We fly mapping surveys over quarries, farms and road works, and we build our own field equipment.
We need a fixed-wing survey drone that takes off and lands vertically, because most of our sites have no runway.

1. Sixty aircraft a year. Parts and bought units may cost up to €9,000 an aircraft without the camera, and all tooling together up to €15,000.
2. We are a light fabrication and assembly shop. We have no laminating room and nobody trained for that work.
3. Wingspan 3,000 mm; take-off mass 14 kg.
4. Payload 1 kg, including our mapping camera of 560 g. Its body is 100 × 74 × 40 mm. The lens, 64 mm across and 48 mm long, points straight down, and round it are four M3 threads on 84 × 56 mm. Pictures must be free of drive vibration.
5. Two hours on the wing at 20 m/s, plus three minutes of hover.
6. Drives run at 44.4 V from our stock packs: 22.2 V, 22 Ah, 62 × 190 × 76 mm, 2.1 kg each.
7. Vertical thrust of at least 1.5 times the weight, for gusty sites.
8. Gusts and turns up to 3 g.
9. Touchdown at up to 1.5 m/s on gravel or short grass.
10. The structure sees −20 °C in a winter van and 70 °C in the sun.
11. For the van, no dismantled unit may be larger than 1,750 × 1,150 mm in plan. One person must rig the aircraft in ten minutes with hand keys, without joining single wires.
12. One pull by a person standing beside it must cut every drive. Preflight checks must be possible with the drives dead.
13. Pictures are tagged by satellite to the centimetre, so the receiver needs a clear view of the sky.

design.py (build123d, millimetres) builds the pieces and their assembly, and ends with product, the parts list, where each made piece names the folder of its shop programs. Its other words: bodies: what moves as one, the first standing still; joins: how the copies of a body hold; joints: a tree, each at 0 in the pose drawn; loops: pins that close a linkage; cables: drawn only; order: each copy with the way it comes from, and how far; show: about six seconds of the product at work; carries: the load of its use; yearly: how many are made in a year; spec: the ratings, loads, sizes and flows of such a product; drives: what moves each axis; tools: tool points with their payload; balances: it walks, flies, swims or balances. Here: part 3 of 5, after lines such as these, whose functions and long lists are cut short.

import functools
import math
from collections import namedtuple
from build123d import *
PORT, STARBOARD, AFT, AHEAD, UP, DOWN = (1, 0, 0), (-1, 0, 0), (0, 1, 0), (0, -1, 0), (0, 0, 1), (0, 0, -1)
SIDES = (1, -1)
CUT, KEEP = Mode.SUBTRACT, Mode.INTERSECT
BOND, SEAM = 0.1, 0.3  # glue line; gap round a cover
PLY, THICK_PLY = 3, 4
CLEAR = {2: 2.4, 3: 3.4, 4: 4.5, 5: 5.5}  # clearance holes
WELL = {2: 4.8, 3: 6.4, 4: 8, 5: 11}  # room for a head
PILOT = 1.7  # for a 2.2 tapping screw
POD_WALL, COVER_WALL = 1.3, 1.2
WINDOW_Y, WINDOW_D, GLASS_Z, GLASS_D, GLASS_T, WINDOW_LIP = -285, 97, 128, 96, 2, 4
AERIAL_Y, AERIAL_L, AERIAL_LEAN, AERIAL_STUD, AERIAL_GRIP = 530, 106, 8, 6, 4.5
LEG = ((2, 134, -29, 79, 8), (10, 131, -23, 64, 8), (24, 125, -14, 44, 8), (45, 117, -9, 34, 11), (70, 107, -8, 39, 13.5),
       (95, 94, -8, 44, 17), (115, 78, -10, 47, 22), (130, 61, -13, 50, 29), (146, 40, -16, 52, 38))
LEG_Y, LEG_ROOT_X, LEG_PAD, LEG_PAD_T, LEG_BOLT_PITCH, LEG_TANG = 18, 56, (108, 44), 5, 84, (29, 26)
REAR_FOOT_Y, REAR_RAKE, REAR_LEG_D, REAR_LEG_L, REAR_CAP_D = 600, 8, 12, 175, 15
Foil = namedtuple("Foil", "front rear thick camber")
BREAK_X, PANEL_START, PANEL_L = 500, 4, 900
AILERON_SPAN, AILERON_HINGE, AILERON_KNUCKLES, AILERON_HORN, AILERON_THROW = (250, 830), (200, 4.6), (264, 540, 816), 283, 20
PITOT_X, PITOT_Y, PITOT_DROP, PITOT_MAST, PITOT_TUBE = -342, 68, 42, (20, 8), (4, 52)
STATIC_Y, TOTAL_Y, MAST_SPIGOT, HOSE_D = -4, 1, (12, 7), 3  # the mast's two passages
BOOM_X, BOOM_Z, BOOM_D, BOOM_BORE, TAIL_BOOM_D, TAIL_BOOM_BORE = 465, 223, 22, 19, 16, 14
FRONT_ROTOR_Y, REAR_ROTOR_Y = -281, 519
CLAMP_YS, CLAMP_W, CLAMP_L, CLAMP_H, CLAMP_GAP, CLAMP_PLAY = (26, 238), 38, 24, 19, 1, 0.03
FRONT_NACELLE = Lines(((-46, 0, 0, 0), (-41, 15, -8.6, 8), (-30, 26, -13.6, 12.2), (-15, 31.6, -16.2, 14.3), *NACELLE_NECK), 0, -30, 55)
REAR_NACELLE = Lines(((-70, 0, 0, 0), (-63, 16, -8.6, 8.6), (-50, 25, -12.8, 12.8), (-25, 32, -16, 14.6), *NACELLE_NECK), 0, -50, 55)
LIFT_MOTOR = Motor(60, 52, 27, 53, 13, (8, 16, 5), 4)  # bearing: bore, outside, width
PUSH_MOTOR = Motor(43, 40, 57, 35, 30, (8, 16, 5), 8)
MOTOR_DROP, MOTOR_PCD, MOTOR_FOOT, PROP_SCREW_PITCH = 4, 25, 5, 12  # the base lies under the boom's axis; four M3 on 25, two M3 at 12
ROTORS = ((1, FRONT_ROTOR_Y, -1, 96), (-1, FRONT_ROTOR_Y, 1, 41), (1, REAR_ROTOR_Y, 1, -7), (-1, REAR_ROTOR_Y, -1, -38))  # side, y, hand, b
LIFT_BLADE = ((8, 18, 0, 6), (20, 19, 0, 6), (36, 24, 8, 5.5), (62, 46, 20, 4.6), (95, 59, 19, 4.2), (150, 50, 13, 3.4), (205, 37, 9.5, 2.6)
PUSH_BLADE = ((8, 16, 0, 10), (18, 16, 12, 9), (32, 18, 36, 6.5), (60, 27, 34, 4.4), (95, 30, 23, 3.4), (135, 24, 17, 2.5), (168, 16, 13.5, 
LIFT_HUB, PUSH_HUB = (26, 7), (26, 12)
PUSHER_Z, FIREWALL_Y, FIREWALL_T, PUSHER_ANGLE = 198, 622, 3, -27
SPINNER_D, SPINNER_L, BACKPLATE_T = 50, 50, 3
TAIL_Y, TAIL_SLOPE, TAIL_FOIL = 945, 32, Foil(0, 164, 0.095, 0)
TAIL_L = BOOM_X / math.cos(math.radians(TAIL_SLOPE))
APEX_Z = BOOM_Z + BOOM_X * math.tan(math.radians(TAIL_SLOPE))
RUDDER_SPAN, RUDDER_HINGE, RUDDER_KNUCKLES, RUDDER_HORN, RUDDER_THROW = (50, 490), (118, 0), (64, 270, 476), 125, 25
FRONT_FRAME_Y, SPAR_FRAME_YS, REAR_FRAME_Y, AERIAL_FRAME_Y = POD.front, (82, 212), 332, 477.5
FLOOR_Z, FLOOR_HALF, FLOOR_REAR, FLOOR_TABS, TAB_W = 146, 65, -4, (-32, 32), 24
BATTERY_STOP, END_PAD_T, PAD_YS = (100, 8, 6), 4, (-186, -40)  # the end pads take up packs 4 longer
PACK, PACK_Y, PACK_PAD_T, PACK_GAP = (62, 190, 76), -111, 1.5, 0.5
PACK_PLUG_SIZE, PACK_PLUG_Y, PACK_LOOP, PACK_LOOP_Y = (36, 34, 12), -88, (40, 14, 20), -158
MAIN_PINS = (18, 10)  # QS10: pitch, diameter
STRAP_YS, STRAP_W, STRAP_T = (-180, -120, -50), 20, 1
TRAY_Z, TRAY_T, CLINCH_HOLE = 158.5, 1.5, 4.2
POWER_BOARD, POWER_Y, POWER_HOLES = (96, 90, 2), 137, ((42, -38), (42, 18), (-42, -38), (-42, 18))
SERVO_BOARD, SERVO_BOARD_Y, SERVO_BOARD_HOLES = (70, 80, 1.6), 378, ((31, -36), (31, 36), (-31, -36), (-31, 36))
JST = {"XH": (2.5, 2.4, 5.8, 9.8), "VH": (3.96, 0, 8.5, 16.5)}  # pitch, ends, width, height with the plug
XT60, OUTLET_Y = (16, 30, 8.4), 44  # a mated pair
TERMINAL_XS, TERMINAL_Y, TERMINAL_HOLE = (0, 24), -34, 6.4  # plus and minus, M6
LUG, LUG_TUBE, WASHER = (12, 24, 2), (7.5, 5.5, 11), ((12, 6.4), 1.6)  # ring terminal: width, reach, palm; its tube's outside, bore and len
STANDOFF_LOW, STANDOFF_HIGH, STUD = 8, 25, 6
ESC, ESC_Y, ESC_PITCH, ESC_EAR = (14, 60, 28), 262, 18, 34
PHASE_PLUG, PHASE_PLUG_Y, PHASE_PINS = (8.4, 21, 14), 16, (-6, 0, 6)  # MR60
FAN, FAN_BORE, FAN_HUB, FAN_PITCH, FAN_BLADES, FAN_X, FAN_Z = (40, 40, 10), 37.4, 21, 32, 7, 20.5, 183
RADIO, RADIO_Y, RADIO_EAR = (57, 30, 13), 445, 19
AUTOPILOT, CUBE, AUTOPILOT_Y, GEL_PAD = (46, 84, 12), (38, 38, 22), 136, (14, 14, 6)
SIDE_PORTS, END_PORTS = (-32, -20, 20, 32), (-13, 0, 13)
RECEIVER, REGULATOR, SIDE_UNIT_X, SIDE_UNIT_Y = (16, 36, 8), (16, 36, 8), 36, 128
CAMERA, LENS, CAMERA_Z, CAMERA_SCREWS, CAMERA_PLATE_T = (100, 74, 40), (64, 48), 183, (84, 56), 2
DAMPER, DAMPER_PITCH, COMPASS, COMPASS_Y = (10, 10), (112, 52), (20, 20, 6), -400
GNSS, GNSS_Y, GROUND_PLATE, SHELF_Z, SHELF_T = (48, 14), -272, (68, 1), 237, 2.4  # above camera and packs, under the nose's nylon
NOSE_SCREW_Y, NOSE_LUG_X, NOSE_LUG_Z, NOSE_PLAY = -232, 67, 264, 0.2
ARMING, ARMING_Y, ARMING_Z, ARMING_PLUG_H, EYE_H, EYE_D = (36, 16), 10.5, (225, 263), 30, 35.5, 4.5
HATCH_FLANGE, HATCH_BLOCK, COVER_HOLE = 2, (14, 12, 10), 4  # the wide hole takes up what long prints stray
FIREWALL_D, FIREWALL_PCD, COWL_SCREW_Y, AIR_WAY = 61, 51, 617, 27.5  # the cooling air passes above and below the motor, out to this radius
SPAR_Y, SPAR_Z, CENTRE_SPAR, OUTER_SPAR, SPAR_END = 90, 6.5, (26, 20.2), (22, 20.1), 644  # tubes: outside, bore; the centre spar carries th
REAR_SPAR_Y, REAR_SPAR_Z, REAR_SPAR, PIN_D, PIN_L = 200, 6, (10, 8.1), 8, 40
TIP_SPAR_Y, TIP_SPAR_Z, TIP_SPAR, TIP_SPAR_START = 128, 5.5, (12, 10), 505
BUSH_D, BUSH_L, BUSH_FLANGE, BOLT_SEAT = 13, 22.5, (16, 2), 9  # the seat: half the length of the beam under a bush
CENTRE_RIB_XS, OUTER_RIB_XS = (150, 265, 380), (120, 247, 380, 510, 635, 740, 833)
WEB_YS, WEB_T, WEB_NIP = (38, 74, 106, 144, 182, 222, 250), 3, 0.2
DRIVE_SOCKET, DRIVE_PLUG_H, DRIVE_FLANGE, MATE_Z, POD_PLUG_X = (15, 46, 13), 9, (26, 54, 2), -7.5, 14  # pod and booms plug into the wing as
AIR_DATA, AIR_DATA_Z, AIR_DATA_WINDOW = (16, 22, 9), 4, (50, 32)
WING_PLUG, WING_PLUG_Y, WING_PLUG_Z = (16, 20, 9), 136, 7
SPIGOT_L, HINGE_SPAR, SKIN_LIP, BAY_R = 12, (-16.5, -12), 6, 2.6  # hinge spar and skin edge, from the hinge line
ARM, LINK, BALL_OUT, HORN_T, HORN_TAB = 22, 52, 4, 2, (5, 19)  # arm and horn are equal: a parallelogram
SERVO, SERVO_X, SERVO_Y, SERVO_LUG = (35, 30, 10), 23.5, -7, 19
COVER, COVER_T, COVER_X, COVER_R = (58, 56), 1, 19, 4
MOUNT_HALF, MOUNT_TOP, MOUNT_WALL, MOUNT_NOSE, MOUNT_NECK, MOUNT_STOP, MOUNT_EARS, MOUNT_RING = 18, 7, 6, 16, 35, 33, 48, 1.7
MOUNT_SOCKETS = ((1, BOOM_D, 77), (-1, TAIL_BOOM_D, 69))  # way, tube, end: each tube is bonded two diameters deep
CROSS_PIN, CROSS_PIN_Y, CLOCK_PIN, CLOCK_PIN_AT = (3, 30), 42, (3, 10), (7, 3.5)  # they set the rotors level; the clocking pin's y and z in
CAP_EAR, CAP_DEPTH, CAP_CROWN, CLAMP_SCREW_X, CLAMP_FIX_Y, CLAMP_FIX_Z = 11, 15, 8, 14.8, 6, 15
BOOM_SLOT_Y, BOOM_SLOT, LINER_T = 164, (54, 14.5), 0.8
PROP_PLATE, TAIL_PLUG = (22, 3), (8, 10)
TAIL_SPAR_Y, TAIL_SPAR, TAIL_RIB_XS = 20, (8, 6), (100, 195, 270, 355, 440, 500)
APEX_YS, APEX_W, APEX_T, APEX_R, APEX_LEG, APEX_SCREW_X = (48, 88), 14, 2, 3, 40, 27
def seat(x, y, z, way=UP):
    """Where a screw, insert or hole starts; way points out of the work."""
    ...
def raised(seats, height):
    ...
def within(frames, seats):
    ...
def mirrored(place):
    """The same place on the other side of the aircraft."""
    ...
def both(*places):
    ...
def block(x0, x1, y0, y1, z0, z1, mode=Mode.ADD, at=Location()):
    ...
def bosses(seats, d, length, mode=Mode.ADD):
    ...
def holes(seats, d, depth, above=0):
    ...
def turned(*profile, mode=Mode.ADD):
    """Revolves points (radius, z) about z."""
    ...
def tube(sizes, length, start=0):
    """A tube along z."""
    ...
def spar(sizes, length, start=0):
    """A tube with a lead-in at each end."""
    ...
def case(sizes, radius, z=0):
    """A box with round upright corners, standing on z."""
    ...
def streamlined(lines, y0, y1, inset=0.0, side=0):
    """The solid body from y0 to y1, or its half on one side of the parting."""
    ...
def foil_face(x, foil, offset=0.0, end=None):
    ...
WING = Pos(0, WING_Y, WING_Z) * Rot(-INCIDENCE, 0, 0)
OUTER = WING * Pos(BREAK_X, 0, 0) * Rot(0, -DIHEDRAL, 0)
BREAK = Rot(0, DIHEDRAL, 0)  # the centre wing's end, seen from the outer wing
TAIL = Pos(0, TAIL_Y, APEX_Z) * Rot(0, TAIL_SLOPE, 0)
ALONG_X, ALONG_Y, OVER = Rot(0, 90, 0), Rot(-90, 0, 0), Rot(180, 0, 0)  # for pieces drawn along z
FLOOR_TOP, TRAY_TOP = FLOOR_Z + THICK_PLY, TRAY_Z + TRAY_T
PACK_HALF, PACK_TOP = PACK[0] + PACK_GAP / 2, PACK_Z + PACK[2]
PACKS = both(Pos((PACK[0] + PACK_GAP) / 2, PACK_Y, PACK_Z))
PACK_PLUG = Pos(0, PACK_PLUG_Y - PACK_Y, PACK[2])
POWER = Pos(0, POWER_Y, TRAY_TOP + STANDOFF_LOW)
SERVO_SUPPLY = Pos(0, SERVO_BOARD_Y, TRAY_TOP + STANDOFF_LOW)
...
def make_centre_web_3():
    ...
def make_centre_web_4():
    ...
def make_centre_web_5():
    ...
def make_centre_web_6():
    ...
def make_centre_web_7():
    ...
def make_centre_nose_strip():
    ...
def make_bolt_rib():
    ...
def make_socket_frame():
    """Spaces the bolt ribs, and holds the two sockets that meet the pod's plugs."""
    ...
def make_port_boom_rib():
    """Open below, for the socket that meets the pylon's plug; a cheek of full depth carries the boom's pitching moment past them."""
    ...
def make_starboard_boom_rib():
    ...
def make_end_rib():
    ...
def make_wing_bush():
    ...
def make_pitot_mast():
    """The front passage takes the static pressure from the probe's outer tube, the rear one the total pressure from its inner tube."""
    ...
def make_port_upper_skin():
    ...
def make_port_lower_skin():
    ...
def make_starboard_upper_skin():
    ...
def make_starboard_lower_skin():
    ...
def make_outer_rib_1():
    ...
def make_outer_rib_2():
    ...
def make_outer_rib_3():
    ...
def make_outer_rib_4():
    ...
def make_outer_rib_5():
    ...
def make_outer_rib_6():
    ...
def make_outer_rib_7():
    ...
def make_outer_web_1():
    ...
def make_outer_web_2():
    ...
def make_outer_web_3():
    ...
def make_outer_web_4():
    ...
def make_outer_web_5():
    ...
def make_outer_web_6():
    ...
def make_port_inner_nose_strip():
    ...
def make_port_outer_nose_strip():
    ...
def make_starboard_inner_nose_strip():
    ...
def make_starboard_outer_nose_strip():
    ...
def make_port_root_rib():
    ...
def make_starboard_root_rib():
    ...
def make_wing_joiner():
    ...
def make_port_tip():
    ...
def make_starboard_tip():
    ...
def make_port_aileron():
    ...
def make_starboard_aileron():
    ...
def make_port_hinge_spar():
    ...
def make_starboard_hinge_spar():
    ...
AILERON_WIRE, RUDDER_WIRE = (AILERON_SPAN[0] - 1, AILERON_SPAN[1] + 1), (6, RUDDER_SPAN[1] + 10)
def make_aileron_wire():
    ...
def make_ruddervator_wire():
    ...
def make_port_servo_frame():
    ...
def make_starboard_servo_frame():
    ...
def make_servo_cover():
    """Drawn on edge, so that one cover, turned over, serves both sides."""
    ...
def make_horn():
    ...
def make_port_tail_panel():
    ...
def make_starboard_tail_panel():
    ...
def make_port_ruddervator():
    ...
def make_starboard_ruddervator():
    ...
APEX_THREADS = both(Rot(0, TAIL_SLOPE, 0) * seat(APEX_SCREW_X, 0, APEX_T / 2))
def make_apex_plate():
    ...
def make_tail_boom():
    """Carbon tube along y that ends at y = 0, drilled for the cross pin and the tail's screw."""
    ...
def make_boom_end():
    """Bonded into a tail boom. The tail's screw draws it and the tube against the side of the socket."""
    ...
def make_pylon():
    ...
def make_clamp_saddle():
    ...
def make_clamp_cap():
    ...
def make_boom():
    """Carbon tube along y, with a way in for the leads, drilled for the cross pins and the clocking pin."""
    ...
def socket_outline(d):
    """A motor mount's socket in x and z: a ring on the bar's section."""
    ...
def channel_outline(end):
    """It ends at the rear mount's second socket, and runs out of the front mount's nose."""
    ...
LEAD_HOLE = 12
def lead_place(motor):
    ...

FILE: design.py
def motor_mount(sockets, bar_end):
    """A channel for the motor, with a sleeve for the boom and, on the rear mount, another for the tail boom."""
    with BuildPart() as mount:
        block(-MOUNT_HALF, MOUNT_HALF, -bar_end, MOUNT_NECK, -MOTOR_DROP, MOUNT_TOP)
        for way, d, end in sockets:
            mouth = seat(0, way * end, 0, (0, way, 0))
            extrude(Plane.XZ.offset(-way * MOUNT_NECK) * socket_outline(d), MOUNT_EARS - MOUNT_NECK, dir=(0, way, 0))
            bosses([mouth], d + 2 * MOUNT_RING, end - MOUNT_EARS)
            holes([mouth], d + 2 * BOND, end - MOUNT_STOP)
            with Locations(mouth * Pos(0, 0, -0.25)):
                Cone(d / 2, d / 2 + 0.5, 0.5, mode=CUT)
        extrude(channel_outline(bar_end), MOUNT_TOP, mode=CUT)
        holes(within([LIFT_BASE], MOTOR_SEATS), CLEAR[3], 1, above=MOTOR_DROP)
        holes([Pos(0, lead_place(LIFT_MOTOR), 0)], LEAD_HOLE, MOTOR_DROP)
        holes([Location()], 3, MOTOR_DROP)
        holes(CROSS_PINS[:len(sockets)], CROSS_PIN[0], 2 * MOUNT_HALF)
    return mount.part


def make_front_motor_mount():
    return motor_mount(MOUNT_SOCKETS[:1], MOUNT_NOSE)


def make_rear_motor_mount():
    return motor_mount(MOUNT_SOCKETS, MOUNT_NECK)


def nacelle_half(lines, seats, side):
    tip, end = lines.rows[0][0], lines.rows[-1][0]
    with BuildPart() as room:
        with Locations((0, 0, -side * BOND / 2)):  # the hollow runs out past the parting
            add(streamlined(lines, tip + 3, end - 2, COVER_WALL))
        bosses(raised(seats, 20), 7, 50, CUT)
        if side > 0:
            bosses([Pos(0, 0, 30)], 9, 35, CUT)
    with BuildPart() as shell:
        add(streamlined(lines, tip + 0.1, end, 0, side))
        add(room.part, mode=CUT)
        holes([seat(0, end + 1, 0, AFT)], BOOM_D + 2 * (MOUNT_RING + SEAM), 10)
        if side > 0:
            holes([Pos(0, 0, 30)], WELL[3], 30 - HATCH_FLANGE)
            holes([Pos(0, 0, 5)], CLEAR[3], 6)
            holes(seats, PILOT, 10.5)
        else:
            holes([Pos(0, 0, 1)], LIFT_MOTOR.bell + 2.5, 30)
            holes(seats, CLEAR[2], 5)
            holes(raised(seats, 15), WELL[2], 15)
    return shell.part


def rear_nacelle_half(side):
    with BuildPart() as shell:
        add(nacelle_half(REAR_NACELLE, REAR_NACELLE_SEATS, side))
        holes([seat(0, REAR_NACELLE.rows[0][0], 0, AHEAD)], TAIL_BOOM_D + 2 * (MOUNT_RING + SEAM), 20, above=1)
    return shell.part


def make_front_nacelle_top():
    return nacelle_half(FRONT_NACELLE, FRONT_NACELLE_SEATS, 1)


def make_front_nacelle_bottom():
    return nacelle_half(FRONT_NACELLE, FRONT_NACELLE_SEATS, -1)


def make_rear_nacelle_top():
    return rear_nacelle_half(1)


def make_rear_nacelle_bottom():
    return rear_nacelle_half(-1)


def make_propeller_plate():
    with BuildPart() as plate:
        with BuildSketch():
            Circle(PROP_PLATE[0] / 2)
            with GridLocations(PROP_SCREW_PITCH, 1, 2, 1):
                Circle(CLEAR[3] / 2, mode=CUT)
        extrude(amount=-PROP_PLATE[1])
    return plate.part


# ======== pusher ========
def make_firewall():
    with BuildPart() as plate:
        with BuildSketch():
            Circle(FIREWALL_D / 2)
            with PolarLocations(lead_place(PUSH_MOTOR), 4):
                Circle(LEAD_HOLE / 2, mode=CUT)  # one passes the leads, three the cooling air
            with Locations(*[(0, way * (lead_place(PUSH_MOTOR) - LEAD_HOLE / 2 + AIR_WAY) / 2) for way in SIDES]):
                SlotOverall(AIR_WAY - lead_place(PUSH_MOTOR) + LEAD_HOLE / 2, LEAD_HOLE, rotation=90, mode=CUT)
            for circle in (MOTOR_PCD, FIREWALL_PCD):
                with PolarLocations(circle / 2, 4, 45):
                    Circle(CLEAR[3] / 2, mode=CUT)
        extrude(amount=FIREWALL_T)
    return plate.part


BACKPLATE_STEP, BACKPLATE_BORE, BACKPLATE_SPIGOT = 1.5, 8.1, SPINNER_D - 3.6


def make_spinner_backplate():
    bore, rim, step = BACKPLATE_BORE / 2, SPINNER_D / 2, BACKPLATE_SPIGOT / 2
    with BuildPart() as plate:
        turned((bore, 0), (rim, 0), (rim, BACKPLATE_STEP), (step, BACKPLATE_STEP), (step, BACKPLATE_T), (bore, BACKPLATE_T))
    return plate.part


PUSH_SHAFT_L = 28

def make_spinner():
    def ogive(wall, mode):
        radius, length = SPINNER_D / 2 - wall, SPINNER_L - 2 * wall
        with BuildSketch(Plane.XZ) as profile:
            with BuildLine():
                Spline(*[(radius * (1 - t ** 2) ** 0.7, BACKPLATE_STEP + length * t) for t in (0, 0.2, 0.4, 0.6, 0.8, 0.92, 0.985)])
                Polyline((radius * (1 - 0.985 ** 2) ** 0.7, BACKPLATE_STEP + length * 0.985), (0, BACKPLATE_STEP + length * 0.985), (0, BACKPLATE_STEP), (radius, BACKPLATE_STEP))
            make_face()
        revolve(profile.sketch, Axis.Z, mode=mode)
    with BuildPart() as spinner:
        ogive(0, Mode.ADD)
        ogive(1.6, CUT)
        bosses([Pos(0, 0, SPINNER_L - 3)], 9.5, SPINNER_L - 3 - PUSH_SHAFT_L)
        holes([Pos(0, 0, SPINNER_L + 3)], WELL[3], SPINNER_L + 3 - PUSH_SHAFT_L - HATCH_FLANGE)
        holes([Pos(0, 0, PUSH_SHAFT_L + 3)], CLEAR[3], 4)
        with BuildSketch(Plane.YZ):
            with Locations((0, -4)):
                RectangleRounded(22, PUSH_STACK + 6.5, 4, align=(Align.CENTER, Align.MIN))  # clears the blades' roots
        extrude(amount=SPINNER_D, both=True, mode=CUT)
    return spinner.part


# ======== bought units ========
def motor_base(motor):
    """Mounting face on z = 0, bearing tube along +z, and the leads' boot."""
    _, outside, _ = motor.bearing
    with BuildPart() as base:
        with BuildSketch():
            Circle(motor.base / 2)
            with PolarLocations(motor.base / 2 - 6, 3, 180, 270):
                Circle(3.8, mode=CUT)
        extrude(amount=MOTOR_FOOT)
        bosses([Pos(0, 0, motor.height - 5)], outside + 4, motor.height - 6)
        bosses([Pos(0, lead_place(motor), 1)], LEAD_HOLE - 2.4, 13)
        holes([Pos(0, 0, motor.height)], outside, motor.height)
        holes(MOTOR_SEATS, 3, MOTOR_FOOT)
    return base.part


def stack_middle(motor):
    return (MOTOR_FOOT + motor.height - 3) / 2


def motor_stator(motor):
    """Twelve wound teeth on the bearing tube."""
    hub = motor.bearing[1] / 2 + 2
    with BuildPart() as stator:
        with Locations((0, 0, stack_middle(motor))):
            Cylinder(motor.stator / 2, motor.stack)
            Cylinder(motor.stator / 2 - 1.5, motor.stack + 3.6)
            Cylinder(hub, motor.height, mode=CUT)
            with PolarLocations(motor.stator / 2 + hub + 2.5, 12):
                Box(motor.stator, 1.6, motor.height, mode=CUT)
    return stator.part


def motor_magnets(motor):
    """Fourteen poles on their backing ring."""
    with BuildPart() as magnets:
        with BuildSketch(Plane.XY.offset(stack_middle(motor))):
            Circle(motor.bell / 2 - 1)
            Circle(motor.stator / 2 + 0.4, mode=CUT)
            with PolarLocations(motor.stator / 2, 14):
                Rectangle(4, 1.6, mode=CUT)
        extrude(amount=motor.stack / 2, both=True)
    return magnets.part


def motor_bell(motor, shaft_length):
    rim, top, shaft = motor.bell / 2, motor.height, motor.bearing[0] / 2
    with BuildPart() as bell:
        turned((0, 1), (shaft, 1), (shaft, top - 4.5), (11, top - 4.5), (11, top - 3), (rim - 1, top - 3), (rim - 1, MOTOR_FOOT + 0.5), (rim, MOTOR_FOOT + 0.5),
               (rim, top - 2), (rim - 1, top - 1), (11, top - 1), (11, top), (motor.shaft / 2, top), (motor.shaft / 2, top + shaft_length - 0.5), (motor.shaft / 2 - 0.5, top + shaft_length), (0, top + shaft_length))
        with BuildSketch(Plane.XY.offset(top - 3)):
            with PolarLocations((rim + 10) / 2, 6, 30):
                RectangleRounded(rim - 16, rim / 3, 2)  # air windows
        extrude(amount=3, mode=CUT)
        holes(both(seat(PROP_SCREW_PITCH / 2, 0, top)) if motor is LIFT_MOTOR else [Pos(0, 0, top + shaft_length)], 3, 4.5 if motor is LIFT_MOTOR else 8)
    return bell.part


def motor_bearing():
    bore, outside, width = LIFT_MOTOR.bearing
    with BuildPart() as bearing:
        a, b = bore / 2 + 0.02, outside / 2
        turned((a, 0), (a + 1, 0), (a + 1, 0.4), (b - 1, 0.4), (b - 1, 0), (b, 0), (b, width), (b - 1, width), (b - 1, width - 0.4), (a + 1, width - 0.4), (a + 1, width), (a, width))
    return bearing.part


def bearing_places(motor):
    return [Pos(0, 0, 1.5), Pos(0, 0, motor.height - 5 - motor.bearing[2])]


def propeller(rows, hub, hand):
    """Two blades on a hub whose seat is z = 0. With hand 1 it turns anticlockwise seen from +z and pulls toward +z."""
    sections = []
    for radius, chord, angle, thick in rows:
        foil = Foil(-0.42 * chord, 0.58 * chord, thick / chord, 0.03 * min(angle / 7, 1))
        sections.append(Pos(0, 0, -hub[1] / 2) * Rot(hand * angle, 0, 0) * (Rot(0, 0, 180) * foil_face(-radius, foil) if hand > 0 else foil_face(radius, foil)))
    with BuildPart() as blade:
        loft(sections)
    with BuildPart() as prop:
        bosses([Location()], *hub)
        with PolarLocations(0, 2):
            add(blade.part)
    return prop.part


def make_lift_propeller(hand):
    with BuildPart() as prop:
        add(propeller(LIFT_BLADE, LIFT_HUB, hand))
        holes([Location()], LIFT_MOTOR.shaft + 0.05, LIFT_HUB[1])
        holes(both(Pos(PROP_SCREW_PITCH / 2, 0, 0)), 3.2, LIFT_HUB[1])
    return prop.part


def make_pusher_propeller():
    with BuildPart() as prop:
        add(propeller(PUSH_BLADE, PUSH_HUB, -1))
        holes([Location()], PUSH_MOTOR.shaft + 0.05, PUSH_HUB[1])
    return prop.part


SERVO_LUGS = [seat(SERVO[2] / 2, SERVO_Y + way * SERVO_LUG, -SERVO_X, PORT) for way in SIDES]


def make_servo_case():
    """The output's axis is z, and the arm's face z = 0."""
    length, width, thick = SERVO
    with BuildPart() as servo:
        with Locations((0, SERVO_Y, -SERVO_X)):
            Box(thick, width, length)
        fillet(servo.edges().filter_by(Axis.Z), 1.5)
        with BuildSketch(Plane.YZ):
            with Locations((SERVO_Y, -SERVO_X)):
                SlotCenterToCenter(2 * SERVO_LUG, 6)
        extrude(amount=thick / 2, both=True)
        holes(SERVO_LUGS, 2, thick)
        holes([Pos(0, 0, length / 2 - SERVO_X)], 6, 6)
    return servo.part


def make_servo_arm():
    with BuildPart() as arm:
        with BuildSketch():
            Circle(4.3)
            with Locations((0, ARM / 2)):
                SlotCenterToCenter(ARM, 6, rotation=90)
        extrude(amount=-2.5)
        bosses([Location()], 5.9, SERVO_X - SERVO[0] / 2 + 5.9)  # 25-tooth spline
        bosses([Pos(0, 0, 1.4)], 4.6, 2)
        holes([Pos(0, ARM, 0)], 2, 2.5)
    return arm.part


BALL_D, LINK_SHANK, PUSHROD_L = 4.8, (7, 15), 36


def make_ball_stud():
    with BuildPart() as stud:
        with BuildSketch():
            RegularPolygon(2, 6, major_radius=False)
        extrude(amount=1.2)
        bosses([Pos(0, 0, BALL_OUT)], 2, BALL_OUT + HORN_T)
        with Locations((0, 0, BALL_OUT)):
            Sphere(BALL_D / 2)
    return stud.part


def make_ball_socket():
    with BuildPart() as socket:
        bosses([Pos(0, 0, BALL_OUT + 1.6)], 7.4, 3.2)
        bosses([seat(0, LINK_SHANK[1], BALL_OUT, AFT)], 4.4, LINK_SHANK[1] - 3)
        holes([seat(0, LINK_SHANK[1], BALL_OUT, AFT)], 2, LINK_SHANK[1] - LINK_SHANK[0])
        with Locations((0, 0, BALL_OUT)):
            Sphere(BALL_D / 2 + 0.04, mode=CUT)
    return socket.part


def unit(sizes, radius=1.5, ear=0):
    """A cased unit that stands on z = 0, with a screw ear fore and aft if ear is given."""
    with BuildPart() as box:
        case(sizes, radius)
        chamfer(box.edges().group_by(Axis.Z)[-1], min(0.6, radius / 2))
        if ear:
            with BuildSketch():
                SlotCenterToCenter(2 * ear, 7, rotation=90)
                with GridLocations(1, 2 * ear, 1, 2):
                    Circle(CLEAR[3] / 2, mode=CUT)
            extrude(amount=EAR_T)
    return box.part


EAR_T = 2


def make_speed_controller():
    with BuildPart() as esc:
        add(unit(ESC, 1.5, ESC_EAR))
        with Locations(*[(side * ESC[0] / 2, 0, z) for side in SIDES for z in range(5, ESC[2] - 2, 4)]):
            Box(3, ESC[1] - 12, 2, mode=CUT)  # cooling fins
        holes([PHASE_PLUG_AT * Pos(0, y, 0) for y in PHASE_PINS], 3.5, 8)
    return esc.part


def make_phase_plug():
    with BuildPart() as plug:
        add(unit(PHASE_PLUG, 2))
        bosses([Pos(0, y, 0) for y in PHASE_PINS], 3.5, 7)
    return plug.part


PLUG_PINS = both(Pos(MAIN_PINS[0] / 2, 0, 0))


def make_pack():
    with BuildPart() as pack:
        Box(*PACK, align=(Align.CENTER, Align.CENTER, Align.MIN))
        fillet(pack.edges().filter_by(Axis.Y), 3)
        holes(within([PACK_PLUG], PLUG_PINS), MAIN_PINS[1], 13)
        with BuildSketch(Plane.XZ.offset(PACK_Y - PACK_LOOP_Y)):
            with Locations((0, PACK[2])):
                RectangleRounded(PACK_LOOP[0], 2 * PACK_LOOP[2], 12)
                RectangleRounded(PACK_LOOP[0] - 2 * STRAP_T, 2 * (PACK_LOOP[2] - STRAP_T), 12 - STRAP_T, mode=CUT)
        extrude(amount=PACK_LOOP[1] / 2, both=True)  # lifting loop
    return pack.part


def make_pack_plug():
    with BuildPart() as plug:
        add(unit(PACK_PLUG_SIZE, 3))
        bosses(PLUG_PINS, MAIN_PINS[1], 12)
    return plug.part


def make_strap():
    high = PACK_TOP - FLOOR_Z
    with BuildPart() as strap:
        with BuildSketch(Plane.XZ) as loop:
            with Locations((0, high / 2)):
                Rectangle(2 * (PACK_HALF + STRAP_T), high + 2 * STRAP_T)
                fillet(loop.vertices().group_by(Axis.Y)[-1], 3 + STRAP_T)
            with BuildSketch(mode=CUT) as inside:
                with Locations((0, high / 2)):
                    Rectangle(2 * PACK_HALF, high)
                fillet(inside.vertices().group_by(Axis.Y)[-1], 3)
        extrude(amount=STRAP_W / 2, both=True)
    return strap.part


def make_slot_liner():
    """Covers the carbon edge of a boom's slot; the boom's axis is y."""
    with BuildPart() as liner:
        with Locations(ALONG_Y):
            add(tube((BOOM_D + 2 * LINER_T, BOOM_BORE), 2 * BOOM_SLOT[0], -BOOM_SLOT[0]))
        with BuildSketch():
            SlotOverall(BOOM_SLOT[0] + 3, BOOM_SLOT[1] + 3, rotation=90)
            SlotOverall(BOOM_SLOT[0] - 2 * LINER_T, BOOM_SLOT[1] - 2 * LINER_T, rotation=90, mode=CUT)
        extrude(amount=BOOM_D, mode=KEEP)
        with Locations((0, -BOOM_SLOT_Y, 0)):
            add(make_boom(), mode=CUT)
    return liner.part


def make_arming_socket():
    with BuildPart() as socket:
        case((*ARMING, ARMING_Z[1] - ARMING_Z[0]), 1, ARMING_Z[0] - ARMING_Z[1])
        holes(PLUG_PINS, MAIN_PINS[1], 13)
    return socket.part


def make_arming_plug():
    """Flush with the fairing, but for the eye of its pull cord."""
    with BuildPart() as plug:
        case((*ARMING, ARMING_PLUG_H), 3)
        bosses(PLUG_PINS, MAIN_PINS[1], 12)
        with BuildSketch(Plane.YZ):
            with Locations((0, ARMING_PLUG_H)):
                SlotCenterToCenter(2 * (EYE_H - ARMING_PLUG_H), 2 * EYE_D, rotation=90)
        extrude(amount=3, both=True)
        holes([seat(4, 0, EYE_H, PORT)], EYE_D, 8)
    return plug.part


def make_ring_terminal():
    """The palm lies on z = 0, and the lead leaves ahead."""
    (width, reach, palm), (outside, bore, length) = LUG, LUG_TUBE
    mouth = seat(0, -reach, outside / 2, AHEAD)
    with BuildPart() as lug:
        with BuildSketch():
            Circle(width / 2)
            Rectangle(width, reach - length + 1, align=(Align.CENTER, Align.MAX))
        extrude(amount=palm)
        bosses([mouth], outside, length)
        holes([mouth], bore, length - 1)
        holes([Pos(0, 0, palm)], TERMINAL_HOLE, palm)
    return lug.part


def make_fan_frame():
    """The air leaves at z = 0."""
    with BuildPart() as frame:
        case(FAN, 3.4)
        holes([Pos(0, 0, FAN[2])], FAN_BORE, FAN[2])
        with BuildSketch():
            Circle(FAN_HUB / 2)
            with PolarLocations(FAN_BORE / 4 + 0.5, 3):
                Rectangle(FAN_BORE / 2, 3)
        extrude(amount=2)
        holes(raised(FAN_HOLES, FAN[2]), 3.5, FAN[2])
        bosses([Pos(0, 0, FAN[2] - 3)], 6, FAN[2] - 4)
    return frame.part


def make_fan_rotor():
    low, high, tip = 2.4, FAN[2] - 0.5, FAN_BORE / 2 - 0.6
    with BuildPart() as rotor:
        with PolarLocations((FAN_HUB / 2 + tip) / 2, FAN_BLADES):
            with Locations(Pos(0, 0, (low + high) / 2) * Rot(40, 0, 0)):
                Box(tip - FAN_HUB / 2 + 3, 9, 0.8)
        bosses([Pos(0, 0, high)], 2 * tip, high - low, KEEP)
        bosses([Pos(0, 0, high)], FAN_HUB, high - low)
        holes([Pos(0, 0, FAN[2] - 2.9)], 6.1, FAN[2])
    return rotor.part


def make_drive_socket():
    """Its mating face is z = 0, and its leads leave at the side."""
    with BuildPart() as socket:
        case(DRIVE_SOCKET, 1)
        block(2 - DRIVE_SOCKET[0] / 2, DRIVE_SOCKET[0] / 2 - 2, 2 - DRIVE_SOCKET[1] / 2, DRIVE_SOCKET[1] / 2 - 2, 0, 6, CUT)
    return socket.part


def make_drive_plug():
    with BuildPart() as plug:
        case((*DRIVE_SOCKET[:2], DRIVE_PLUG_H), 1, -DRIVE_PLUG_H)
        case(DRIVE_FLANGE, 2, -FLANGE_DROP)
        case((DRIVE_SOCKET[0] - 4.3, DRIVE_SOCKET[1] - 4.3, 5.5), 1.5)
        chamfer(plug.edges().group_by(Axis.Z)[-1], 1)
    return plug.part


def make_tail_socket():
    """Its mating face is z = 0."""
    with BuildPart() as socket:
        bosses([Location()], *TAIL_PLUG)
        holes([Location()], 5.2, 6.5)
    return socket.part


def make_tail_plug():
    with BuildPart() as plug:
        turned((0, -6), (2, -6), (2.5, -5.5), (2.5, 0), (TAIL_PLUG[0] / 2, 0), (TAIL_PLUG[0] / 2, TAIL_PLUG[1]), (0, TAIL_PLUG[1]))
    return plug.part


def make_pitot_probe():
    """It points along z. The inner tube is open at the tip; the space round it takes the static pressure from four holes."""
    (d, length), rear = PITOT_TUBE, 1.5 - STATIC_Y
    with BuildPart() as probe:
        turned((0.6, -TOTAL_Y + 1), (0.9, -TOTAL_Y + 1), (0.9, length - 8), (1.4, length - 8), (1.4, rear), (d / 2, rear), (d / 2, length - 2), (1, length), (0.6, length))
        holes([Rot(0, 0, 90 * k) * seat(d / 2, 0, length - 4 * d, PORT) for k in range(4)], 0.8, 0.8)
    return probe.part


def make_board_plug(series, poles):
    pitch, ends, width, high = JST[series]
    return unit((pitch * poles + ends, width, high), 0.5)


def make_wing_socket():
    length, width, high = WING_PLUG
    with BuildPart() as socket:
        Box(high, width, length)
        with Locations((0, 0, -length / 2)):
            Box(high - 3, width - 3, 12, mode=CUT)
    return socket.part


def make_wing_plug():
    length, width, high = WING_PLUG
    with BuildPart() as plug:
        Box(high, width, length)
        with Locations((0, 0, length / 2)):
            Box(high - 3.3, width - 3.3, 11)
    return plug.part


def make_autopilot():
    with BuildPart() as autopilot:
        add(unit(AUTOPILOT, 3))
        with Locations((0, -16, AUTOPILOT[2] - 1)):
            add(unit((*CUBE[:2], CUBE[2] + 1), 3))
        with Locations(*[(side * AUTOPILOT[0] / 2, y, AUTOPILOT[2] / 2) for side in SIDES for y in SIDE_PORTS]):
            Box(2, 9, 4.4, mode=CUT)  # JST GH sockets
        with Locations(*[(x, AUTOPILOT[1] / 2, AUTOPILOT[2] / 2) for x in END_PORTS]):
            Box(10, 2, 4.4, mode=CUT)
    return autopilot.part


def make_camera():
    with BuildPart() as camera:
        add(unit(CAMERA, 4))
        radius, length = LENS[0] / 2, LENS[1]
        turned((0, 0), (radius - 2, 0), (radius - 2, -8), (radius, -10), (radius, -length), (radius - 5, -length), (radius - 12, 5 - length), (0, 2 - length))
        holes(CAMERA_SEATS, 3, 6)
    return camera.part


def make_damper():
    with BuildPart() as damper:
        radius, high = DAMPER[0] / 2, DAMPER[1]
        turned((0, -STUD), (1.5, -STUD), (1.5, 0), (radius, 0), (radius, 1.5), (radius - 0.8, high / 2), (radius, high - 1.5), (radius, high), (1.5, high), (1.5, high - 5), (0, high - 5))
    return damper.part


def disc(d, thick, edge=0.3):
    with BuildPart() as puck:
        bosses([Pos(0, 0, thick)], d, thick)
        chamfer(puck.edges().group_by(Axis.Z)[-1], edge)
    return puck.part


def make_aerial():
    with BuildPart() as aerial:
        turned((0, -9), (AERIAL_STUD / 2, -9), (AERIAL_STUD / 2, 0), (5.5, 0), (5.5, 6), (4.3, 14), (3.2, AERIAL_L - 2), (2, AERIAL_L), (0, AERIAL_L))
    return aerial.part


# ======== standard parts ========
HEADS = {"ISO4762": {2: (3.8, 2, 1.5), 3: (5.5, 3, 2.5), 4: (7, 4, 3)}, "ISO7380": {3: (5.7, 1.65, 2), 4: (7.6, 2.2, 2.5), 5: (9.5, 2.75, 3), 6: (10.5, 3.3, 4)},
         "ISO7045": {2: (4, 1.6, 1.2)}, "TAPPING": {2.2: (4.2, 1.8, 1.2)}}  # head, height, key


@functools.cache
def screw(standard, d, length):
    head, high, key = HEADS[standard][d]
    crown = [(head / 2, 0.9 * high), (0.45 * head, high)] if standard == "ISO4762" else [(head / 2, 0.2 * high), (0.42 * head, 0.62 * high), (0.27 * head, high)]
    with BuildPart() as piece:
        turned((0, -length), (0.38 * d, -length), (d / 2, 0.12 * d - length), (d / 2, 0), (head / 2, 0), *crown, (0, high))
        with BuildSketch(Plane.XY.offset(high)):
            RegularPolygon(key / 2, 6, major_radius=False)
        extrude(amount=-0.55 * high, mode=CUT)
    return piece.part


@functools.cache
def insert(d, length):
    return tube((d + 1, d), length, -length)


def lock_nut(d, flats, high, collar):
    with BuildPart() as nut:
        add(hexagon(flats, high, d))
        turned((d / 2, high), (0.47 * flats, high), (0.4 * flats, collar), (d / 2, collar))
    return nut.part


def make_clinch_nut():
    with BuildPart() as nut:
        turned((1.5, -0.9), (CLINCH_HOLE / 2, -0.9), (CLINCH_HOLE / 2, 0), (3.15, 0), (3.15, 1.5), (1.5, 1.5))
    return nut.part


def rod(d, length, start=0):
    with BuildPart() as piece:
        bosses([Pos(0, 0, start + length)], d, length)
        chamfer(piece.edges().filter_by(GeomType.CIRCLE), 0.1 * d)
    return piece.part


def hexagon(flats, high, bore, depth=None, stud=0):
    """A nut, or with a stud a standoff."""
    with BuildPart() as piece:
        with BuildSketch():
            RegularPolygon(flats / 2, 6, major_radius=False)
        extrude(amount=high)
        holes([Pos(0, 0, high)], bore, depth or high)
        if stud:
            bosses([Location()], bore, stud)
    return piece.part


# ======== assembly ========
LIFT_BASES = within(MOUNTS, [LIFT_BASE])
LIFT_BELLS = within(PROP_SEATS, [Pos(0, 0, LIFT_MOTOR.height) * Rot(0, 180, 0)])
PUSH_BELL = PUSH_BASE * Rot(0, 0, PUSHER_ANGLE)
BUSHES = within(BOLT_RIBS, BOLT_SEATS)
CAMERA_PLATE_AT = CAMERA_AT * Pos(0, 0, -CAMERA_PLATE_T)
AUTOPILOT_AT = Pos(0, AUTOPILOT_Y, AVIONICS_TOP + GEL_PAD[2])
ARMING_AT = Pos(0, ARMING_Y, ARMING_Z[1])
REAR_MOUNT = Pos(BOOM_X, REAR_ROTOR_Y, BOOM_Z)
TERMINAL_WASHERS = raised(TERMINALS, LUG[2]) + raised(TERMINALS, -POWER_BOARD[2] - WASHER[1])
MOUNT_PINS = within(MOUNTS[:2], CROSS_PINS[:1]) + within(MOUNTS[2:], CROSS_PINS)
APEX_PLATES = [Pos(0, TAIL_Y + y, APEX_Z) for y in APEX_YS]
BALL = Pos(0, 0, -ARM) * INBOARD
HINGES, SERVO_ARMS, SERVOS = (on_controls(part, Location()) for part in ("hinge", "arm", "servo"))

# name: thread, length, seats
INSERTS = {
    "Leg insert": (4, 6, raised(both(*LEG_BOLTS), -LEG_INSERT_DEPTH)),
    "Bulkhead insert": (3, 6, within([FIREWALL], FIREWALL_SEATS) + raised(COWL_SEATS, -2)),
    "Shelf insert": (3, 6, SHELF_SEATS + NOSE_SEATS[2:]),
    "Shroud insert": (3, 6, FAN_SEATS),
    "Tail insert": (3, 4, within(TAIL_ENDS, [TAIL_INSERT])),
    "Bracket insert": (3, 6, DAMPERS + BRACKET_SEATS + NOSE_SEATS[:2]),
    "Cover insert": (3, 6, [BATTERY_HATCH_SEATS[0], REAR_HATCH_SEATS[1], BATTERY_HATCH_SEATS[1], REAR_HATCH_SEATS[0], *FAIRING_SEATS]),
    "Wing insert": (5, 8, BUSHES),
    "Lock insert": (4, 6, within(END_RIBS, [LOCK_NUT])),
    "Pylon insert": (3, 6, within(CLAMPS, raised(CLAMP_FIXES, CLAMP_FIX_Z - CLAMP_H)))}
# name: standard, thread, length, seats
SCREWS = {
    "Leg bolt": ("ISO7380", 4, 14, raised(both(*LEG_BOLTS), LEG_PAD_T)),
    "Unit screw, thread lock": ("ISO4762", 3, 6, raised(within(ESCS, ESC_EARS) + within([RADIO_AT], RADIO_EARS) + SHROUD_SEATS, EAR_T)),
    "Fan screw": ("ISO4762", 3, 16, raised(FAN_SEATS, FAN[2])),
    "Terminal screw": ("ISO7380", 6, 16, within(TERMINAL_WASHERS[2:], [OVER])),
    "Board screw": ("ISO4762", 3, 6, raised(SERVO_POSTS, STANDOFF_LOW + SERVO_BOARD[2])),
    "Tray screw": ("ISO4762", 3, 8, [AVIONICS * Pos(x, y, PLY) for x, y in POWER_HOLES]),
    "Camera screw": ("ISO4762", 3, 6, within([CAMERA_PLATE_AT], CAMERA_SEATS)),
    "Damper screw": ("ISO4762", 3, 6, raised(DAMPERS, DAMPER[1] + CAMERA_PLATE_T)),
    "Bracket screw": ("ISO4762", 3, 10, raised(BRACKET_SEATS, THICK_PLY)),
    "Shelf screw": ("ISO4762", 3, 10, raised(SHELF_SEATS, THICK_PLY)),
    "Nose screw": ("ISO4762", 3, 8, raised(NOSE_SEATS, NOSE_PLAY + HATCH_FLANGE)),
    "Hatch screw": ("ISO4762", 3, 8, raised(BATTERY_HATCH_SEATS + REAR_HATCH_SEATS, HATCH_FLANGE)),
    "Fairing screw": ("ISO4762", 3, 8, raised(FAIRING_SEATS, HATCH_FLANGE)),
    "Pusher screw, thread lock": ("ISO4762", 3, 8, within([FIREWALL], MOTOR_SEATS)),
    "Firewall screw, thread lock": ("ISO4762", 3, 8, within([PUSH_BASE], FIREWALL_SEATS)),
    "Cowl screw": ("ISO7380", 3, 8, raised(COWL_SEATS, 0.6)),
    "Spinner screw, thread lock": ("ISO4762", 3, 8, raised([PUSH_SEAT], PUSH_SHAFT_L + HATCH_FLANGE)),
    "Wing bolt, thread lock": ("ISO7380", 5, 30, raised(BUSHES, BUSH_L)),
    "Lock screw": ("ISO4762", 4, 16, within(END_RIBS, [LOCK_HEAD])),
    "Saddle screw, thread lock": ("ISO4762", 3, 10, within(CLAMPS, CLAMP_FIXES)),
    "Cap screw, thread lock": ("ISO4762", 3, 20, within(CLAMPS, CAP_SCREWS)),
    "Tail screw, nylon patch": ("ISO7380", 3, 8, within(TAIL_ENDS, [TAIL_SCREW])),  # undone at every rigging
    "Motor screw, thread lock": ("ISO4762", 3, 8, within(LIFT_BASES, raised(MOTOR_SEATS, MOTOR_DROP))),
    "Propeller screw, thread lock": ("ISO4762", 3, 14, within(PROP_SEATS, PROP_SCREWS)),
    "Nacelle screw": ("ISO4762", 3, 6, raised(MOUNTS, HATCH_FLANGE)),
    "Shell screw": ("TAPPING", 2.2, 9.5, within(MOUNTS[:2], FRONT_NACELLE_SEATS) + within(MOUNTS[2:], REAR_NACELLE_SEATS)),
    "Apex screw": ("ISO7380", 3, 8, both(*within([TAIL], APEX_SEATS))),
    "Servo screw, thread lock": ("ISO7045", 2, 6, on_controls("servo", *LUG_SEATS)),
    "Cover screw": ("TAPPING", 2.2, 6.5, on_controls("servo", *COVER_SEATS))}
# name: outside and bore, length
TUBES = {
    "Centre spar": (CENTRE_SPAR, 2 * BREAK_X - 10), "Rear spar": (REAR_SPAR, 2 * BREAK_X - 4),
    "Outer spar": (OUTER_SPAR, SPAR_END - PANEL_START), "Tip spar": (TIP_SPAR, PANEL_L - TIP_SPAR_START),
    "Tail spar": (TAIL_SPAR, round(TAIL_L) - 18), "Rear leg": ((REAR_LEG_D, REAR_LEG_D - 2), REAR_LEG_L)}


def screws(name):
    return [at * screw(*SCREWS[name][:3]) for at in SCREWS[name][3]]


def inserts(name):
    return [at * insert(*INSERTS[name][:2]) for at in INSERTS[name][2]]


def copies(piece, places):
    return [at * piece for at in places]


def board_plugs(*kind):
    return copies(make_board_plug(*kind), [at for sort, at, _, _ in BOARD_PLUGS if sort == kind])


def web_places(wing, k):
    """A flat web, turned over, serves the other side."""
    port = wing * Pos(0, WEB_YS[k], 0)
    return [port, mirrored(port) * Rot(0, 0, 180)]


if __name__ == "__main__":
    assembly = Compound(children=[
        Location() * make_hull(),  # Hull-1
        Location() * make_deck(),  # Deck-1
        Location() * make_seam_strip(1),  # Port seam strip-1
        Location() * make_seam_strip(-1),  # Starboard seam strip-1
        Location() * make_nose(),  # Nose-1
        Location() * make_cowl(),  # Cowl-1
        Location() * make_battery_hatch(),  # Battery hatch-1
        Location() * make_rear_hatch(),  # Rear hatch-1
        *copies(make_hatch_block(), [BATTERY_HATCH_SEATS[0], REAR_HATCH_SEATS[1]]),  # Hatch block
        Location() * make_wing_saddle(),  # Wing saddle-1
        Location() * make_wing_fairing(),  # Wing fairing-1
        Pos(0, FRONT_FRAME_Y, 0) * make_front_frame(),  # Front frame-1
        Pos(0, SPAR_FRAME_YS[0], 0) * make_main_frame(),  # Main frame-1
        Pos(0, SPAR_FRAME_YS[1], 0) * make_middle_frame(),  # Middle frame-1
        Pos(0, REAR_FRAME_Y, 0) * make_rear_frame(),  # Rear frame-1
        Pos(0, AERIAL_FRAME_Y, 0) * make_aerial_frame(),  # Aerial frame-1
        Location() * make_tail_bulkhead(),  # Tail bulkhead-1
        Location() * make_port_scoop(),  # Port scoop-1
        Location() * make_starboard_scoop(),  # Starboard scoop-1
        Location() * make_leg_cradle(),  # Leg cradle-1
        Location() * make_port_leg(),  # Port leg-1
        Location() * make_starboard_leg(),  # Starboard leg-1
        *copies(make_foot_pad(), both(Pos(LEG[0][1], (LEG[0][2] + LEG[0][3]) / 2, 0))),  # Foot pad
        REAR_LEG * spar(*TUBES["Rear leg"]),  # Rear leg-1
        REAR_LEG * make_rear_leg_fairing(),  # Rear leg fairing-1
        REAR_LEG * make_rear_foot(),  # Rear foot-1

        Pos(0, 0, FLOOR_Z) * make_battery_floor(),  # Battery floor-1

        *copies(make_battery_stop(), [Pos(0, PACK_Y + way * ((PACK[1] + BATTERY_STOP[1]) / 2 + END_PAD_T), FLOOR_TOP) for way in SIDES]),  # Battery stop
        *copies(unit((BATTERY_STOP[0] - 6, END_PAD_T, BATTERY_STOP[2]), 1.2), [Pos(0, PACK_Y + way * (PACK[1] + END_PAD_T) / 2, FLOOR_TOP) for way in SIDES]),  # End pad
        *copies(make_battery_pad(), [Pos(0, y, FLOOR_TOP) for y in PAD_YS]),  # Battery pad
        *copies(make_pack(), PACKS),  # Pack
        *copies(make_pack_plug(), within(PACKS, [PACK_PLUG])),  # Pack plug
        *copies(make_strap(), [Pos(0, y, FLOOR_Z) for y in STRAP_YS]),  # Strap
        ARMING_AT * make_arming_socket(),  # Arming socket-1
        ARMING_AT * make_arming_plug(),  # Arming plug-1
        Pos(0, 0, TRAY_Z) * make_equipment_tray(),  # Equipment tray-1
        *copies(make_clinch_nut(), within(TRAY_THREADS, [seat(0, 0, -TRAY_T, DOWN)])),  # Clinch nut
        *copies(hexagon(5.5, STANDOFF_LOW, 3, STUD, STUD), POWER_POSTS + SERVO_POSTS),  # Short standoff
        *copies(hexagon(5.5, STANDOFF_HIGH, 3, STUD, STUD), raised(POWER_POSTS, STANDOFF_LOW + POWER_BOARD[2])),  # Tall standoff
        POWER * make_power_board(),  # Power board-1
        *copies(make_ring_terminal(), TERMINALS),  # Ring terminal
        *copies(tube(*WASHER), TERMINAL_WASHERS),  # Terminal washer
        *copies(lock_nut(6, 10, 5.2, 7), raised(TERMINALS, LUG[2] + WASHER[1])),  # Terminal nut
        *copies(unit(XT60, 1), [POWER * Pos(x, OUTLET_Y, POWER_BOARD[2]) for x in ESC_XS]),  # Drive connector
        SERVO_SUPPLY * make_servo_board(),  # Servo board-1
        *board_plugs("VH", 2),  # Feed connector
        *board_plugs("XH", 2),  # Supply connector
        *board_plugs("XH", 3),  # Signal connector
        *board_plugs("XH", 5),  # Control connector
        *copies(make_speed_controller(), ESCS),  # Speed controller
        *copies(make_phase_plug(), within(ESCS, [PHASE_PLUG_AT])),  # Phase plug
        Location() * make_fan_shroud(),  # Fan shroud-1
        *copies(make_fan_frame(), FANS),  # Fan frame
        *copies(make_fan_rotor(), FANS),  # Fan rotor
        RADIO_AT * unit(RADIO, 2, RADIO_EAR),  # Radio-1
        AERIAL * make_aerial(),  # Aerial-1
        Location() * make_aerial_seat(),  # Aerial seat-1
        AERIAL * Pos(0, 0, -AERIAL_GRIP - 3) * hexagon(10, 3, AERIAL_STUD),  # Aerial nut-1
        AVIONICS * make_avionics_tray(),  # Avionics tray-1
        *copies(unit(GEL_PAD), GEL_PADS),  # Gel pad
        AUTOPILOT_AT * make_autopilot(),  # Autopilot-1
        Pos(SIDE_UNIT_X, SIDE_UNIT_Y, AVIONICS_TOP) * unit(REGULATOR),  # Avionics regulator-1
        Pos(-SIDE_UNIT_X, SIDE_UNIT_Y, AVIONICS_TOP) * unit(RECEIVER),  # Receiver-1
        Location() * make_camera_bracket(),  # Camera bracket-1
        *copies(make_damper(), DAMPERS),  # Damper
        CAMERA_PLATE_AT * make_camera_plate(),  # Camera plate-1
        CAMERA_AT * make_camera(),  # Camera-1
        Pos(0, WINDOW_Y, GLASS_Z - GLASS_T) * disc(GLASS_D, GLASS_T),  # Window-1
        Pos(0, COMPASS_Y, BRACKET_TOP) * unit(COMPASS),  # Compass-1
        Location() * make_antenna_shelf(),  # Antenna shelf-1
        Pos(0, GNSS_Y, SHELF_Z) * make_ground_plate(),  # Ground plate-1
        Pos(0, GNSS_Y, SHELF_Z + GROUND_PLATE[1]) * disc(*GNSS, 3),  # Satellite receiver-1

        FIREWALL * make_firewall(),  # Firewall-1
        PUSH_BASE * motor_base(PUSH_MOTOR),  # Pusher base-1
        PUSH_BASE * motor_stator(PUSH_MOTOR),  # Pusher stator-1
        *copies(motor_bearing(), within([PUSH_BASE], bearing_places(PUSH_MOTOR))),  # Pusher bearing
        PUSH_BELL * motor_bell(PUSH_MOTOR, PUSH_SHAFT_L),  # Pusher bell-1
        PUSH_BELL * motor_magnets(PUSH_MOTOR),  # Pusher magnets-1
        PUSH_SEAT * make_spinner_backplate(),  # Spinner backplate-1
        PUSH_SEAT * Pos(0, 0, BACKPLATE_T) * OVER * make_pusher_propeller(),  # Pusher propeller-1
        PUSH_SEAT * Pos(0, 0, PUSH_STACK) * tube((16, 8.4), 1.6),  # Propeller washer-1
        PUSH_SEAT * Pos(0, 0, PUSH_STACK + 1.6) * lock_nut(PUSH_MOTOR.shaft, 13, 6.8, 9.2),  # Propeller nut-1
        PUSH_SEAT * make_spinner(),  # Spinner-1

        WING * make_centre_lower_skin(),  # Centre lower skin-1
        WING * make_centre_upper_skin(),  # Centre upper skin-1
        WING * Pos(-TUBES["Centre spar"][1] / 2, SPAR_Y, SPAR_Z) * ALONG_X * spar(*TUBES["Centre spar"]),  # Centre spar-1
        WING * Pos(-TUBES["Rear spar"][1] / 2, REAR_SPAR_Y, REAR_SPAR_Z) * ALONG_X * spar(*TUBES["Rear spar"]),  # Rear spar-1
        *copies(make_centre_rib(), both(*[WING * Pos(x, 0, 0) for x in CENTRE_RIB_XS])),  # Centre rib
        *copies(make_centre_web_1(), web_places(WING, 0)),  # Centre web 1
        *copies(make_centre_web_2(), web_places(WING, 1)),  # Centre web 2
        *copies(make_centre_web_3(), web_places(WING, 2)),  # Centre web 3
        *copies(make_centre_web_4(), web_places(WING, 3)),  # Centre web 4
        *copies(make_centre_web_5(), web_places(WING, 4)),  # Centre web 5
        *copies(make_centre_web_6(), web_places(WING, 5)),  # Centre web 6
        *copies(make_centre_web_7(), web_places(WING, 6)),  # Centre web 7
        *copies(make_centre_nose_strip(), [WING * Pos(x, 0, 0) for x in CENTRE_STRIP_XS]),  # Centre nose strip
        WING * make_socket_frame(),  # Socket frame-1
        *copies(make_drive_socket(), DRIVE_PLUGS),  # Drive socket
        *copies(make_drive_plug(), DRIVE_PLUGS),  # Drive plug
        AIR_DATA_AT * unit(AIR_DATA),  # Air data sensor-1
        *copies(make_bolt_rib(), BOLT_RIBS[:2]),  # Bolt rib
        BOLT_RIBS[2] * make_port_boom_rib(),  # Port boom rib-1
        BOLT_RIBS[3] * make_starboard_boom_rib(),  # Starboard boom rib-1
        *copies(make_end_rib(), END_RIBS),  # End rib
        *copies(make_wing_bush(), BUSHES),  # Wing bush
        *copies(make_wing_socket(), both(WING * Pos(BREAK_X - WING_PLUG[0] / 2, 0, 0) * WING_PLUG_AT * INBOARD)),  # Wing socket
        PITOT * make_pitot_mast(),  # Pitot mast-1
        PITOT * seat(0, 0, -PITOT_DROP, AHEAD) * make_pitot_probe(),  # Pitot tube-1

        OUTER * make_port_lower_skin(),  # Port lower skin-1
        OUTER * make_port_upper_skin(),  # Port upper skin-1
        OUTER * make_port_root_rib(),  # Port root rib-1
        OUTER * make_port_tip(),  # Port tip-1
        OUTER * make_port_inner_nose_strip(),  # Port inner nose strip-1
        OUTER * make_port_outer_nose_strip(),  # Port outer nose strip-1
        OUTER * make_port_hinge_spar(),  # Port hinge spar-1
        OUTER * make_port_servo_frame(),  # Port servo frame-1
        OUTER * make_port_aileron(),  # Port aileron-1
        mirrored(OUTER) * make_starboard_lower_skin(),  # Starboard lower skin-1
        mirrored(OUTER) * make_starboard_upper_skin(),  # Starboard upper skin-1
        mirrored(OUTER) * make_starboard_root_rib(),  # Starboard root rib-1
        mirrored(OUTER) * make_starboard_tip(),  # Starboard tip-1
        mirrored(OUTER) * make_starboard_inner_nose_strip(),  # Starboard inner nose strip-1
        mirrored(OUTER) * make_starboard_outer_nose_strip(),  # Starboard outer nose strip-1
        mirrored(OUTER) * make_starboard_hinge_spar(),  # Starboard hinge spar-1
        mirrored(OUTER) * make_starboard_servo_frame(),  # Starboard servo frame-1
        mirrored(OUTER) * make_starboard_aileron(),  # Starboard aileron-1
        *copies(make_outer_rib_1(), both(OUTER * Pos(OUTER_RIB_XS[0], 0, 0))),  # Outer rib 1
        *copies(make_outer_rib_2(), both(OUTER * Pos(OUTER_RIB_XS[1], 0, 0))),  # Outer rib 2
        *copies(make_outer_rib_3(), both(OUTER * Pos(OUTER_RIB_XS[2], 0, 0))),  # Outer rib 3
        *copies(make_outer_rib_4(), both(OUTER * Pos(OUTER_RIB_XS[3], 0, 0))),  # Outer rib 4
        *copies(make_outer_rib_5(), both(OUTER * Pos(OUTER_RIB_XS[4], 0, 0))),  # Outer rib 5
        *copies(make_outer_rib_6(), both(OUTER * Pos(OUTER_RIB_XS[5], 0, 0))),  # Outer rib 6
        *copies(make_outer_rib_7(), both(OUTER * Pos(OUTER_RIB_XS[6], 0, 0))),  # Outer rib 7
        *copies(make_outer_web_1(), web_places(OUTER, 0)),  # Outer web 1
        *copies(make_outer_web_2(), web_places(OUTER, 1)),  # Outer web 2
        *copies(make_outer_web_3(), web_places(OUTER, 2)),  # Outer web 3
        *copies(make_outer_web_4(), web_places(OUTER, 3)),  # Outer web 4
        *copies(make_outer_web_5(), web_places(OUTER, 4)),  # Outer web 5
        *copies(make_outer_web_6(), web_places(OUTER, 5)),  # Outer web 6
        *copies(spar(*TUBES["Outer spar"]), both(OUTER * Pos(PANEL_START, SPAR_Y, SPAR_Z) * ALONG_X)),  # Outer spar
        *copies(spar(*TUBES["Tip spar"]), both(OUTER * Pos(TIP_SPAR_START, TIP_SPAR_Y, TIP_SPAR_Z) * ALONG_X)),  # Tip spar
        *copies(make_wing_joiner(), [JOINER, mirrored(JOINER) * Rot(0, 0, 180)]),  # Wing joiner
        *copies(rod(PIN_D, PIN_L), both(OUTER * BREAK * Pos(PANEL_START + SPIGOT_L - PIN_L, REAR_SPAR_Y, REAR_SPAR_Z) * ALONG_X)),  # Incidence pin
        *copies(make_wing_plug(), both(OUTER * BREAK * Pos(WING_PLUG[0] / 2, 0, 0) * WING_PLUG_AT * INBOARD)),  # Wing plug
        *copies(make_aileron_wire(), both(OUTER * Pos(AILERON_WIRE[0], *AILERON_HINGE) * ALONG_X)),  # Aileron wire

        *copies(make_pylon(), BOOMS),  # Pylon
        *copies(make_clamp_saddle(), CLAMPS),  # Clamp saddle
        *copies(make_clamp_cap(), CLAMPS),  # Clamp cap
        *copies(make_boom(), raised(BOOMS, BOOM_Z)),  # Boom
        *copies(rod(*CLOCK_PIN), within(CLAMPS[::2], raised([CLOCK_SEAT], -CLOCK_PIN[1]))),  # Clocking pin
        *copies(make_slot_liner(), within(BOOMS, [Pos(0, BOOM_SLOT_Y, BOOM_Z)])),  # Slot liner
        *copies(make_front_motor_mount(), MOUNTS[:2]),  # Front motor mount
        *copies(make_rear_motor_mount(), MOUNTS[2:]),  # Rear motor mount
        *copies(rod(*CROSS_PIN), raised(MOUNT_PINS, -MOUNT_HALF - CROSS_PIN[1] / 2)),  # Cross pin
        *copies(motor_base(LIFT_MOTOR), LIFT_BASES),  # Lift base
        *copies(motor_stator(LIFT_MOTOR), LIFT_BASES),  # Lift stator
        *copies(motor_bearing(), within(LIFT_BASES, bearing_places(LIFT_MOTOR))),  # Lift bearing
        *copies(motor_bell(LIFT_MOTOR, LIFT_HUB[1] - 1), LIFT_BELLS),  # Lift bell
        *copies(motor_magnets(LIFT_MOTOR), LIFT_BELLS),  # Lift magnets
        *copies(make_lift_propeller(-1), [at for at, rotor in zip(PROP_SEATS, ROTORS) if rotor[2] < 0]),  # Clockwise propeller
        *copies(make_lift_propeller(1), [at for at, rotor in zip(PROP_SEATS, ROTORS) if rotor[2] > 0]),  # Anticlockwise propeller
        *copies(make_propeller_plate(), raised(PROP_SEATS, -LIFT_HUB[1])),  # Propeller plate
        *copies(make_front_nacelle_top(), MOUNTS[:2]),  # Front nacelle top
        *copies(make_front_nacelle_bottom(), MOUNTS[:2]),  # Front nacelle bottom
        *copies(make_rear_nacelle_top(), MOUNTS[2:]),  # Rear nacelle top
        *copies(make_rear_nacelle_bottom(), MOUNTS[2:]),  # Rear nacelle bottom

        *copies(make_tail_boom(), TAIL_ENDS),  # Tail boom
        *copies(make_boom_end(), TAIL_ENDS),  # Boom end
        *copies(make_tail_socket(), within(TAIL_ENDS, [ALONG_Y])),  # Tail socket
        *copies(make_tail_plug(), within(TAIL_ENDS, [ALONG_Y])),  # Tail plug
        TAIL * make_port_tail_panel(),  # Port tail panel-1
        TAIL * make_port_ruddervator(),  # Port ruddervator-1
        mirrored(TAIL) * make_starboard_tail_panel(),  # Starboard tail panel-1
        mirrored(TAIL) * make_starboard_ruddervator(),  # Starboard ruddervator-1
        *copies(spar(*TUBES["Tail spar"]), both(TAIL * Pos(5, TAIL_SPAR_Y, 0) * ALONG_X)),  # Tail spar
        *copies(make_ruddervator_wire(), both(TAIL * Pos(RUDDER_WIRE[0], *RUDDER_HINGE) * ALONG_X)),  # Ruddervator wire
        *copies(make_apex_plate(), APEX_PLATES),  # Apex plate
        *copies(make_clinch_nut(), within(within(APEX_PLATES, APEX_THREADS), [seat(0, 0, -APEX_T, DOWN)])),  # Apex nut

        *copies(make_servo_case(), on_controls("servo", INBOARD)),  # Servo
        *copies(make_servo_arm(), on_controls("arm", INBOARD * Rot(0, 0, 90))),  # Servo arm
        *copies(make_servo_cover(), on_controls("servo", Pos(0, 0, COVER_Z - COVER_T / 2) * INBOARD)),  # Servo cover
        *copies(make_horn(), on_controls("hinge", Pos(HORN_T / 2, 0, 0))),  # Horn
        *copies(make_ball_stud(), on_controls("arm", BALL, Pos(0, LINK, 0) * BALL)),  # Ball stud, thread lock
        *copies(make_ball_socket(), on_controls("arm", BALL, Pos(0, LINK, 0) * BALL * Rot(0, 0, 180))),  # Ball socket
        *copies(rod(2, PUSHROD_L, -PUSHROD_L), on_controls("arm", seat(-BALL_OUT, (LINK + PUSHROD_L) / 2, -ARM, AFT))),  # Pushrod

        *inserts("Leg insert"),  # Leg insert
        *inserts("Bulkhead insert"),  # Bulkhead insert
        *inserts("Shelf insert"),  # Shelf insert
        *inserts("Shroud insert"),  # Shroud insert
        *inserts("Tail insert"),  # Tail insert
        *inserts("Bracket insert"),  # Bracket insert
        *inserts("Cover insert"),  # Cover insert
        *inserts("Wing insert"),  # Wing insert
        *inserts("Lock insert"),  # Lock insert
        *inserts("Pylon insert"),  # Pylon insert
        *screws("Leg bolt"),  # Leg bolt
        *screws("Unit screw, thread lock"),  # Unit screw, thread lock
        *screws("Fan screw"),  # Fan screw
        *screws("Terminal screw"),  # Terminal screw
        *screws("Board screw"),  # Board screw
        *screws("Tray screw"),  # Tray screw
        *screws("Camera screw"),  # Camera screw
        *screws("Damper screw"),  # Damper screw
        *screws("Bracket screw"),  # Bracket screw
        *screws("Shelf screw"),  # Shelf screw
        *screws("Nose screw"),  # Nose screw
        *screws("Hatch screw"),  # Hatch screw
        *screws("Fairing screw"),  # Fairing screw
        *screws("Pusher screw, thread lock"),  # Pusher screw, thread lock
        *screws("Firewall screw, thread lock"),  # Firewall screw, thread lock
        *screws("Cowl screw"),  # Cowl screw
        *screws("Spinner screw, thread lock"),  # Spinner screw, thread lock
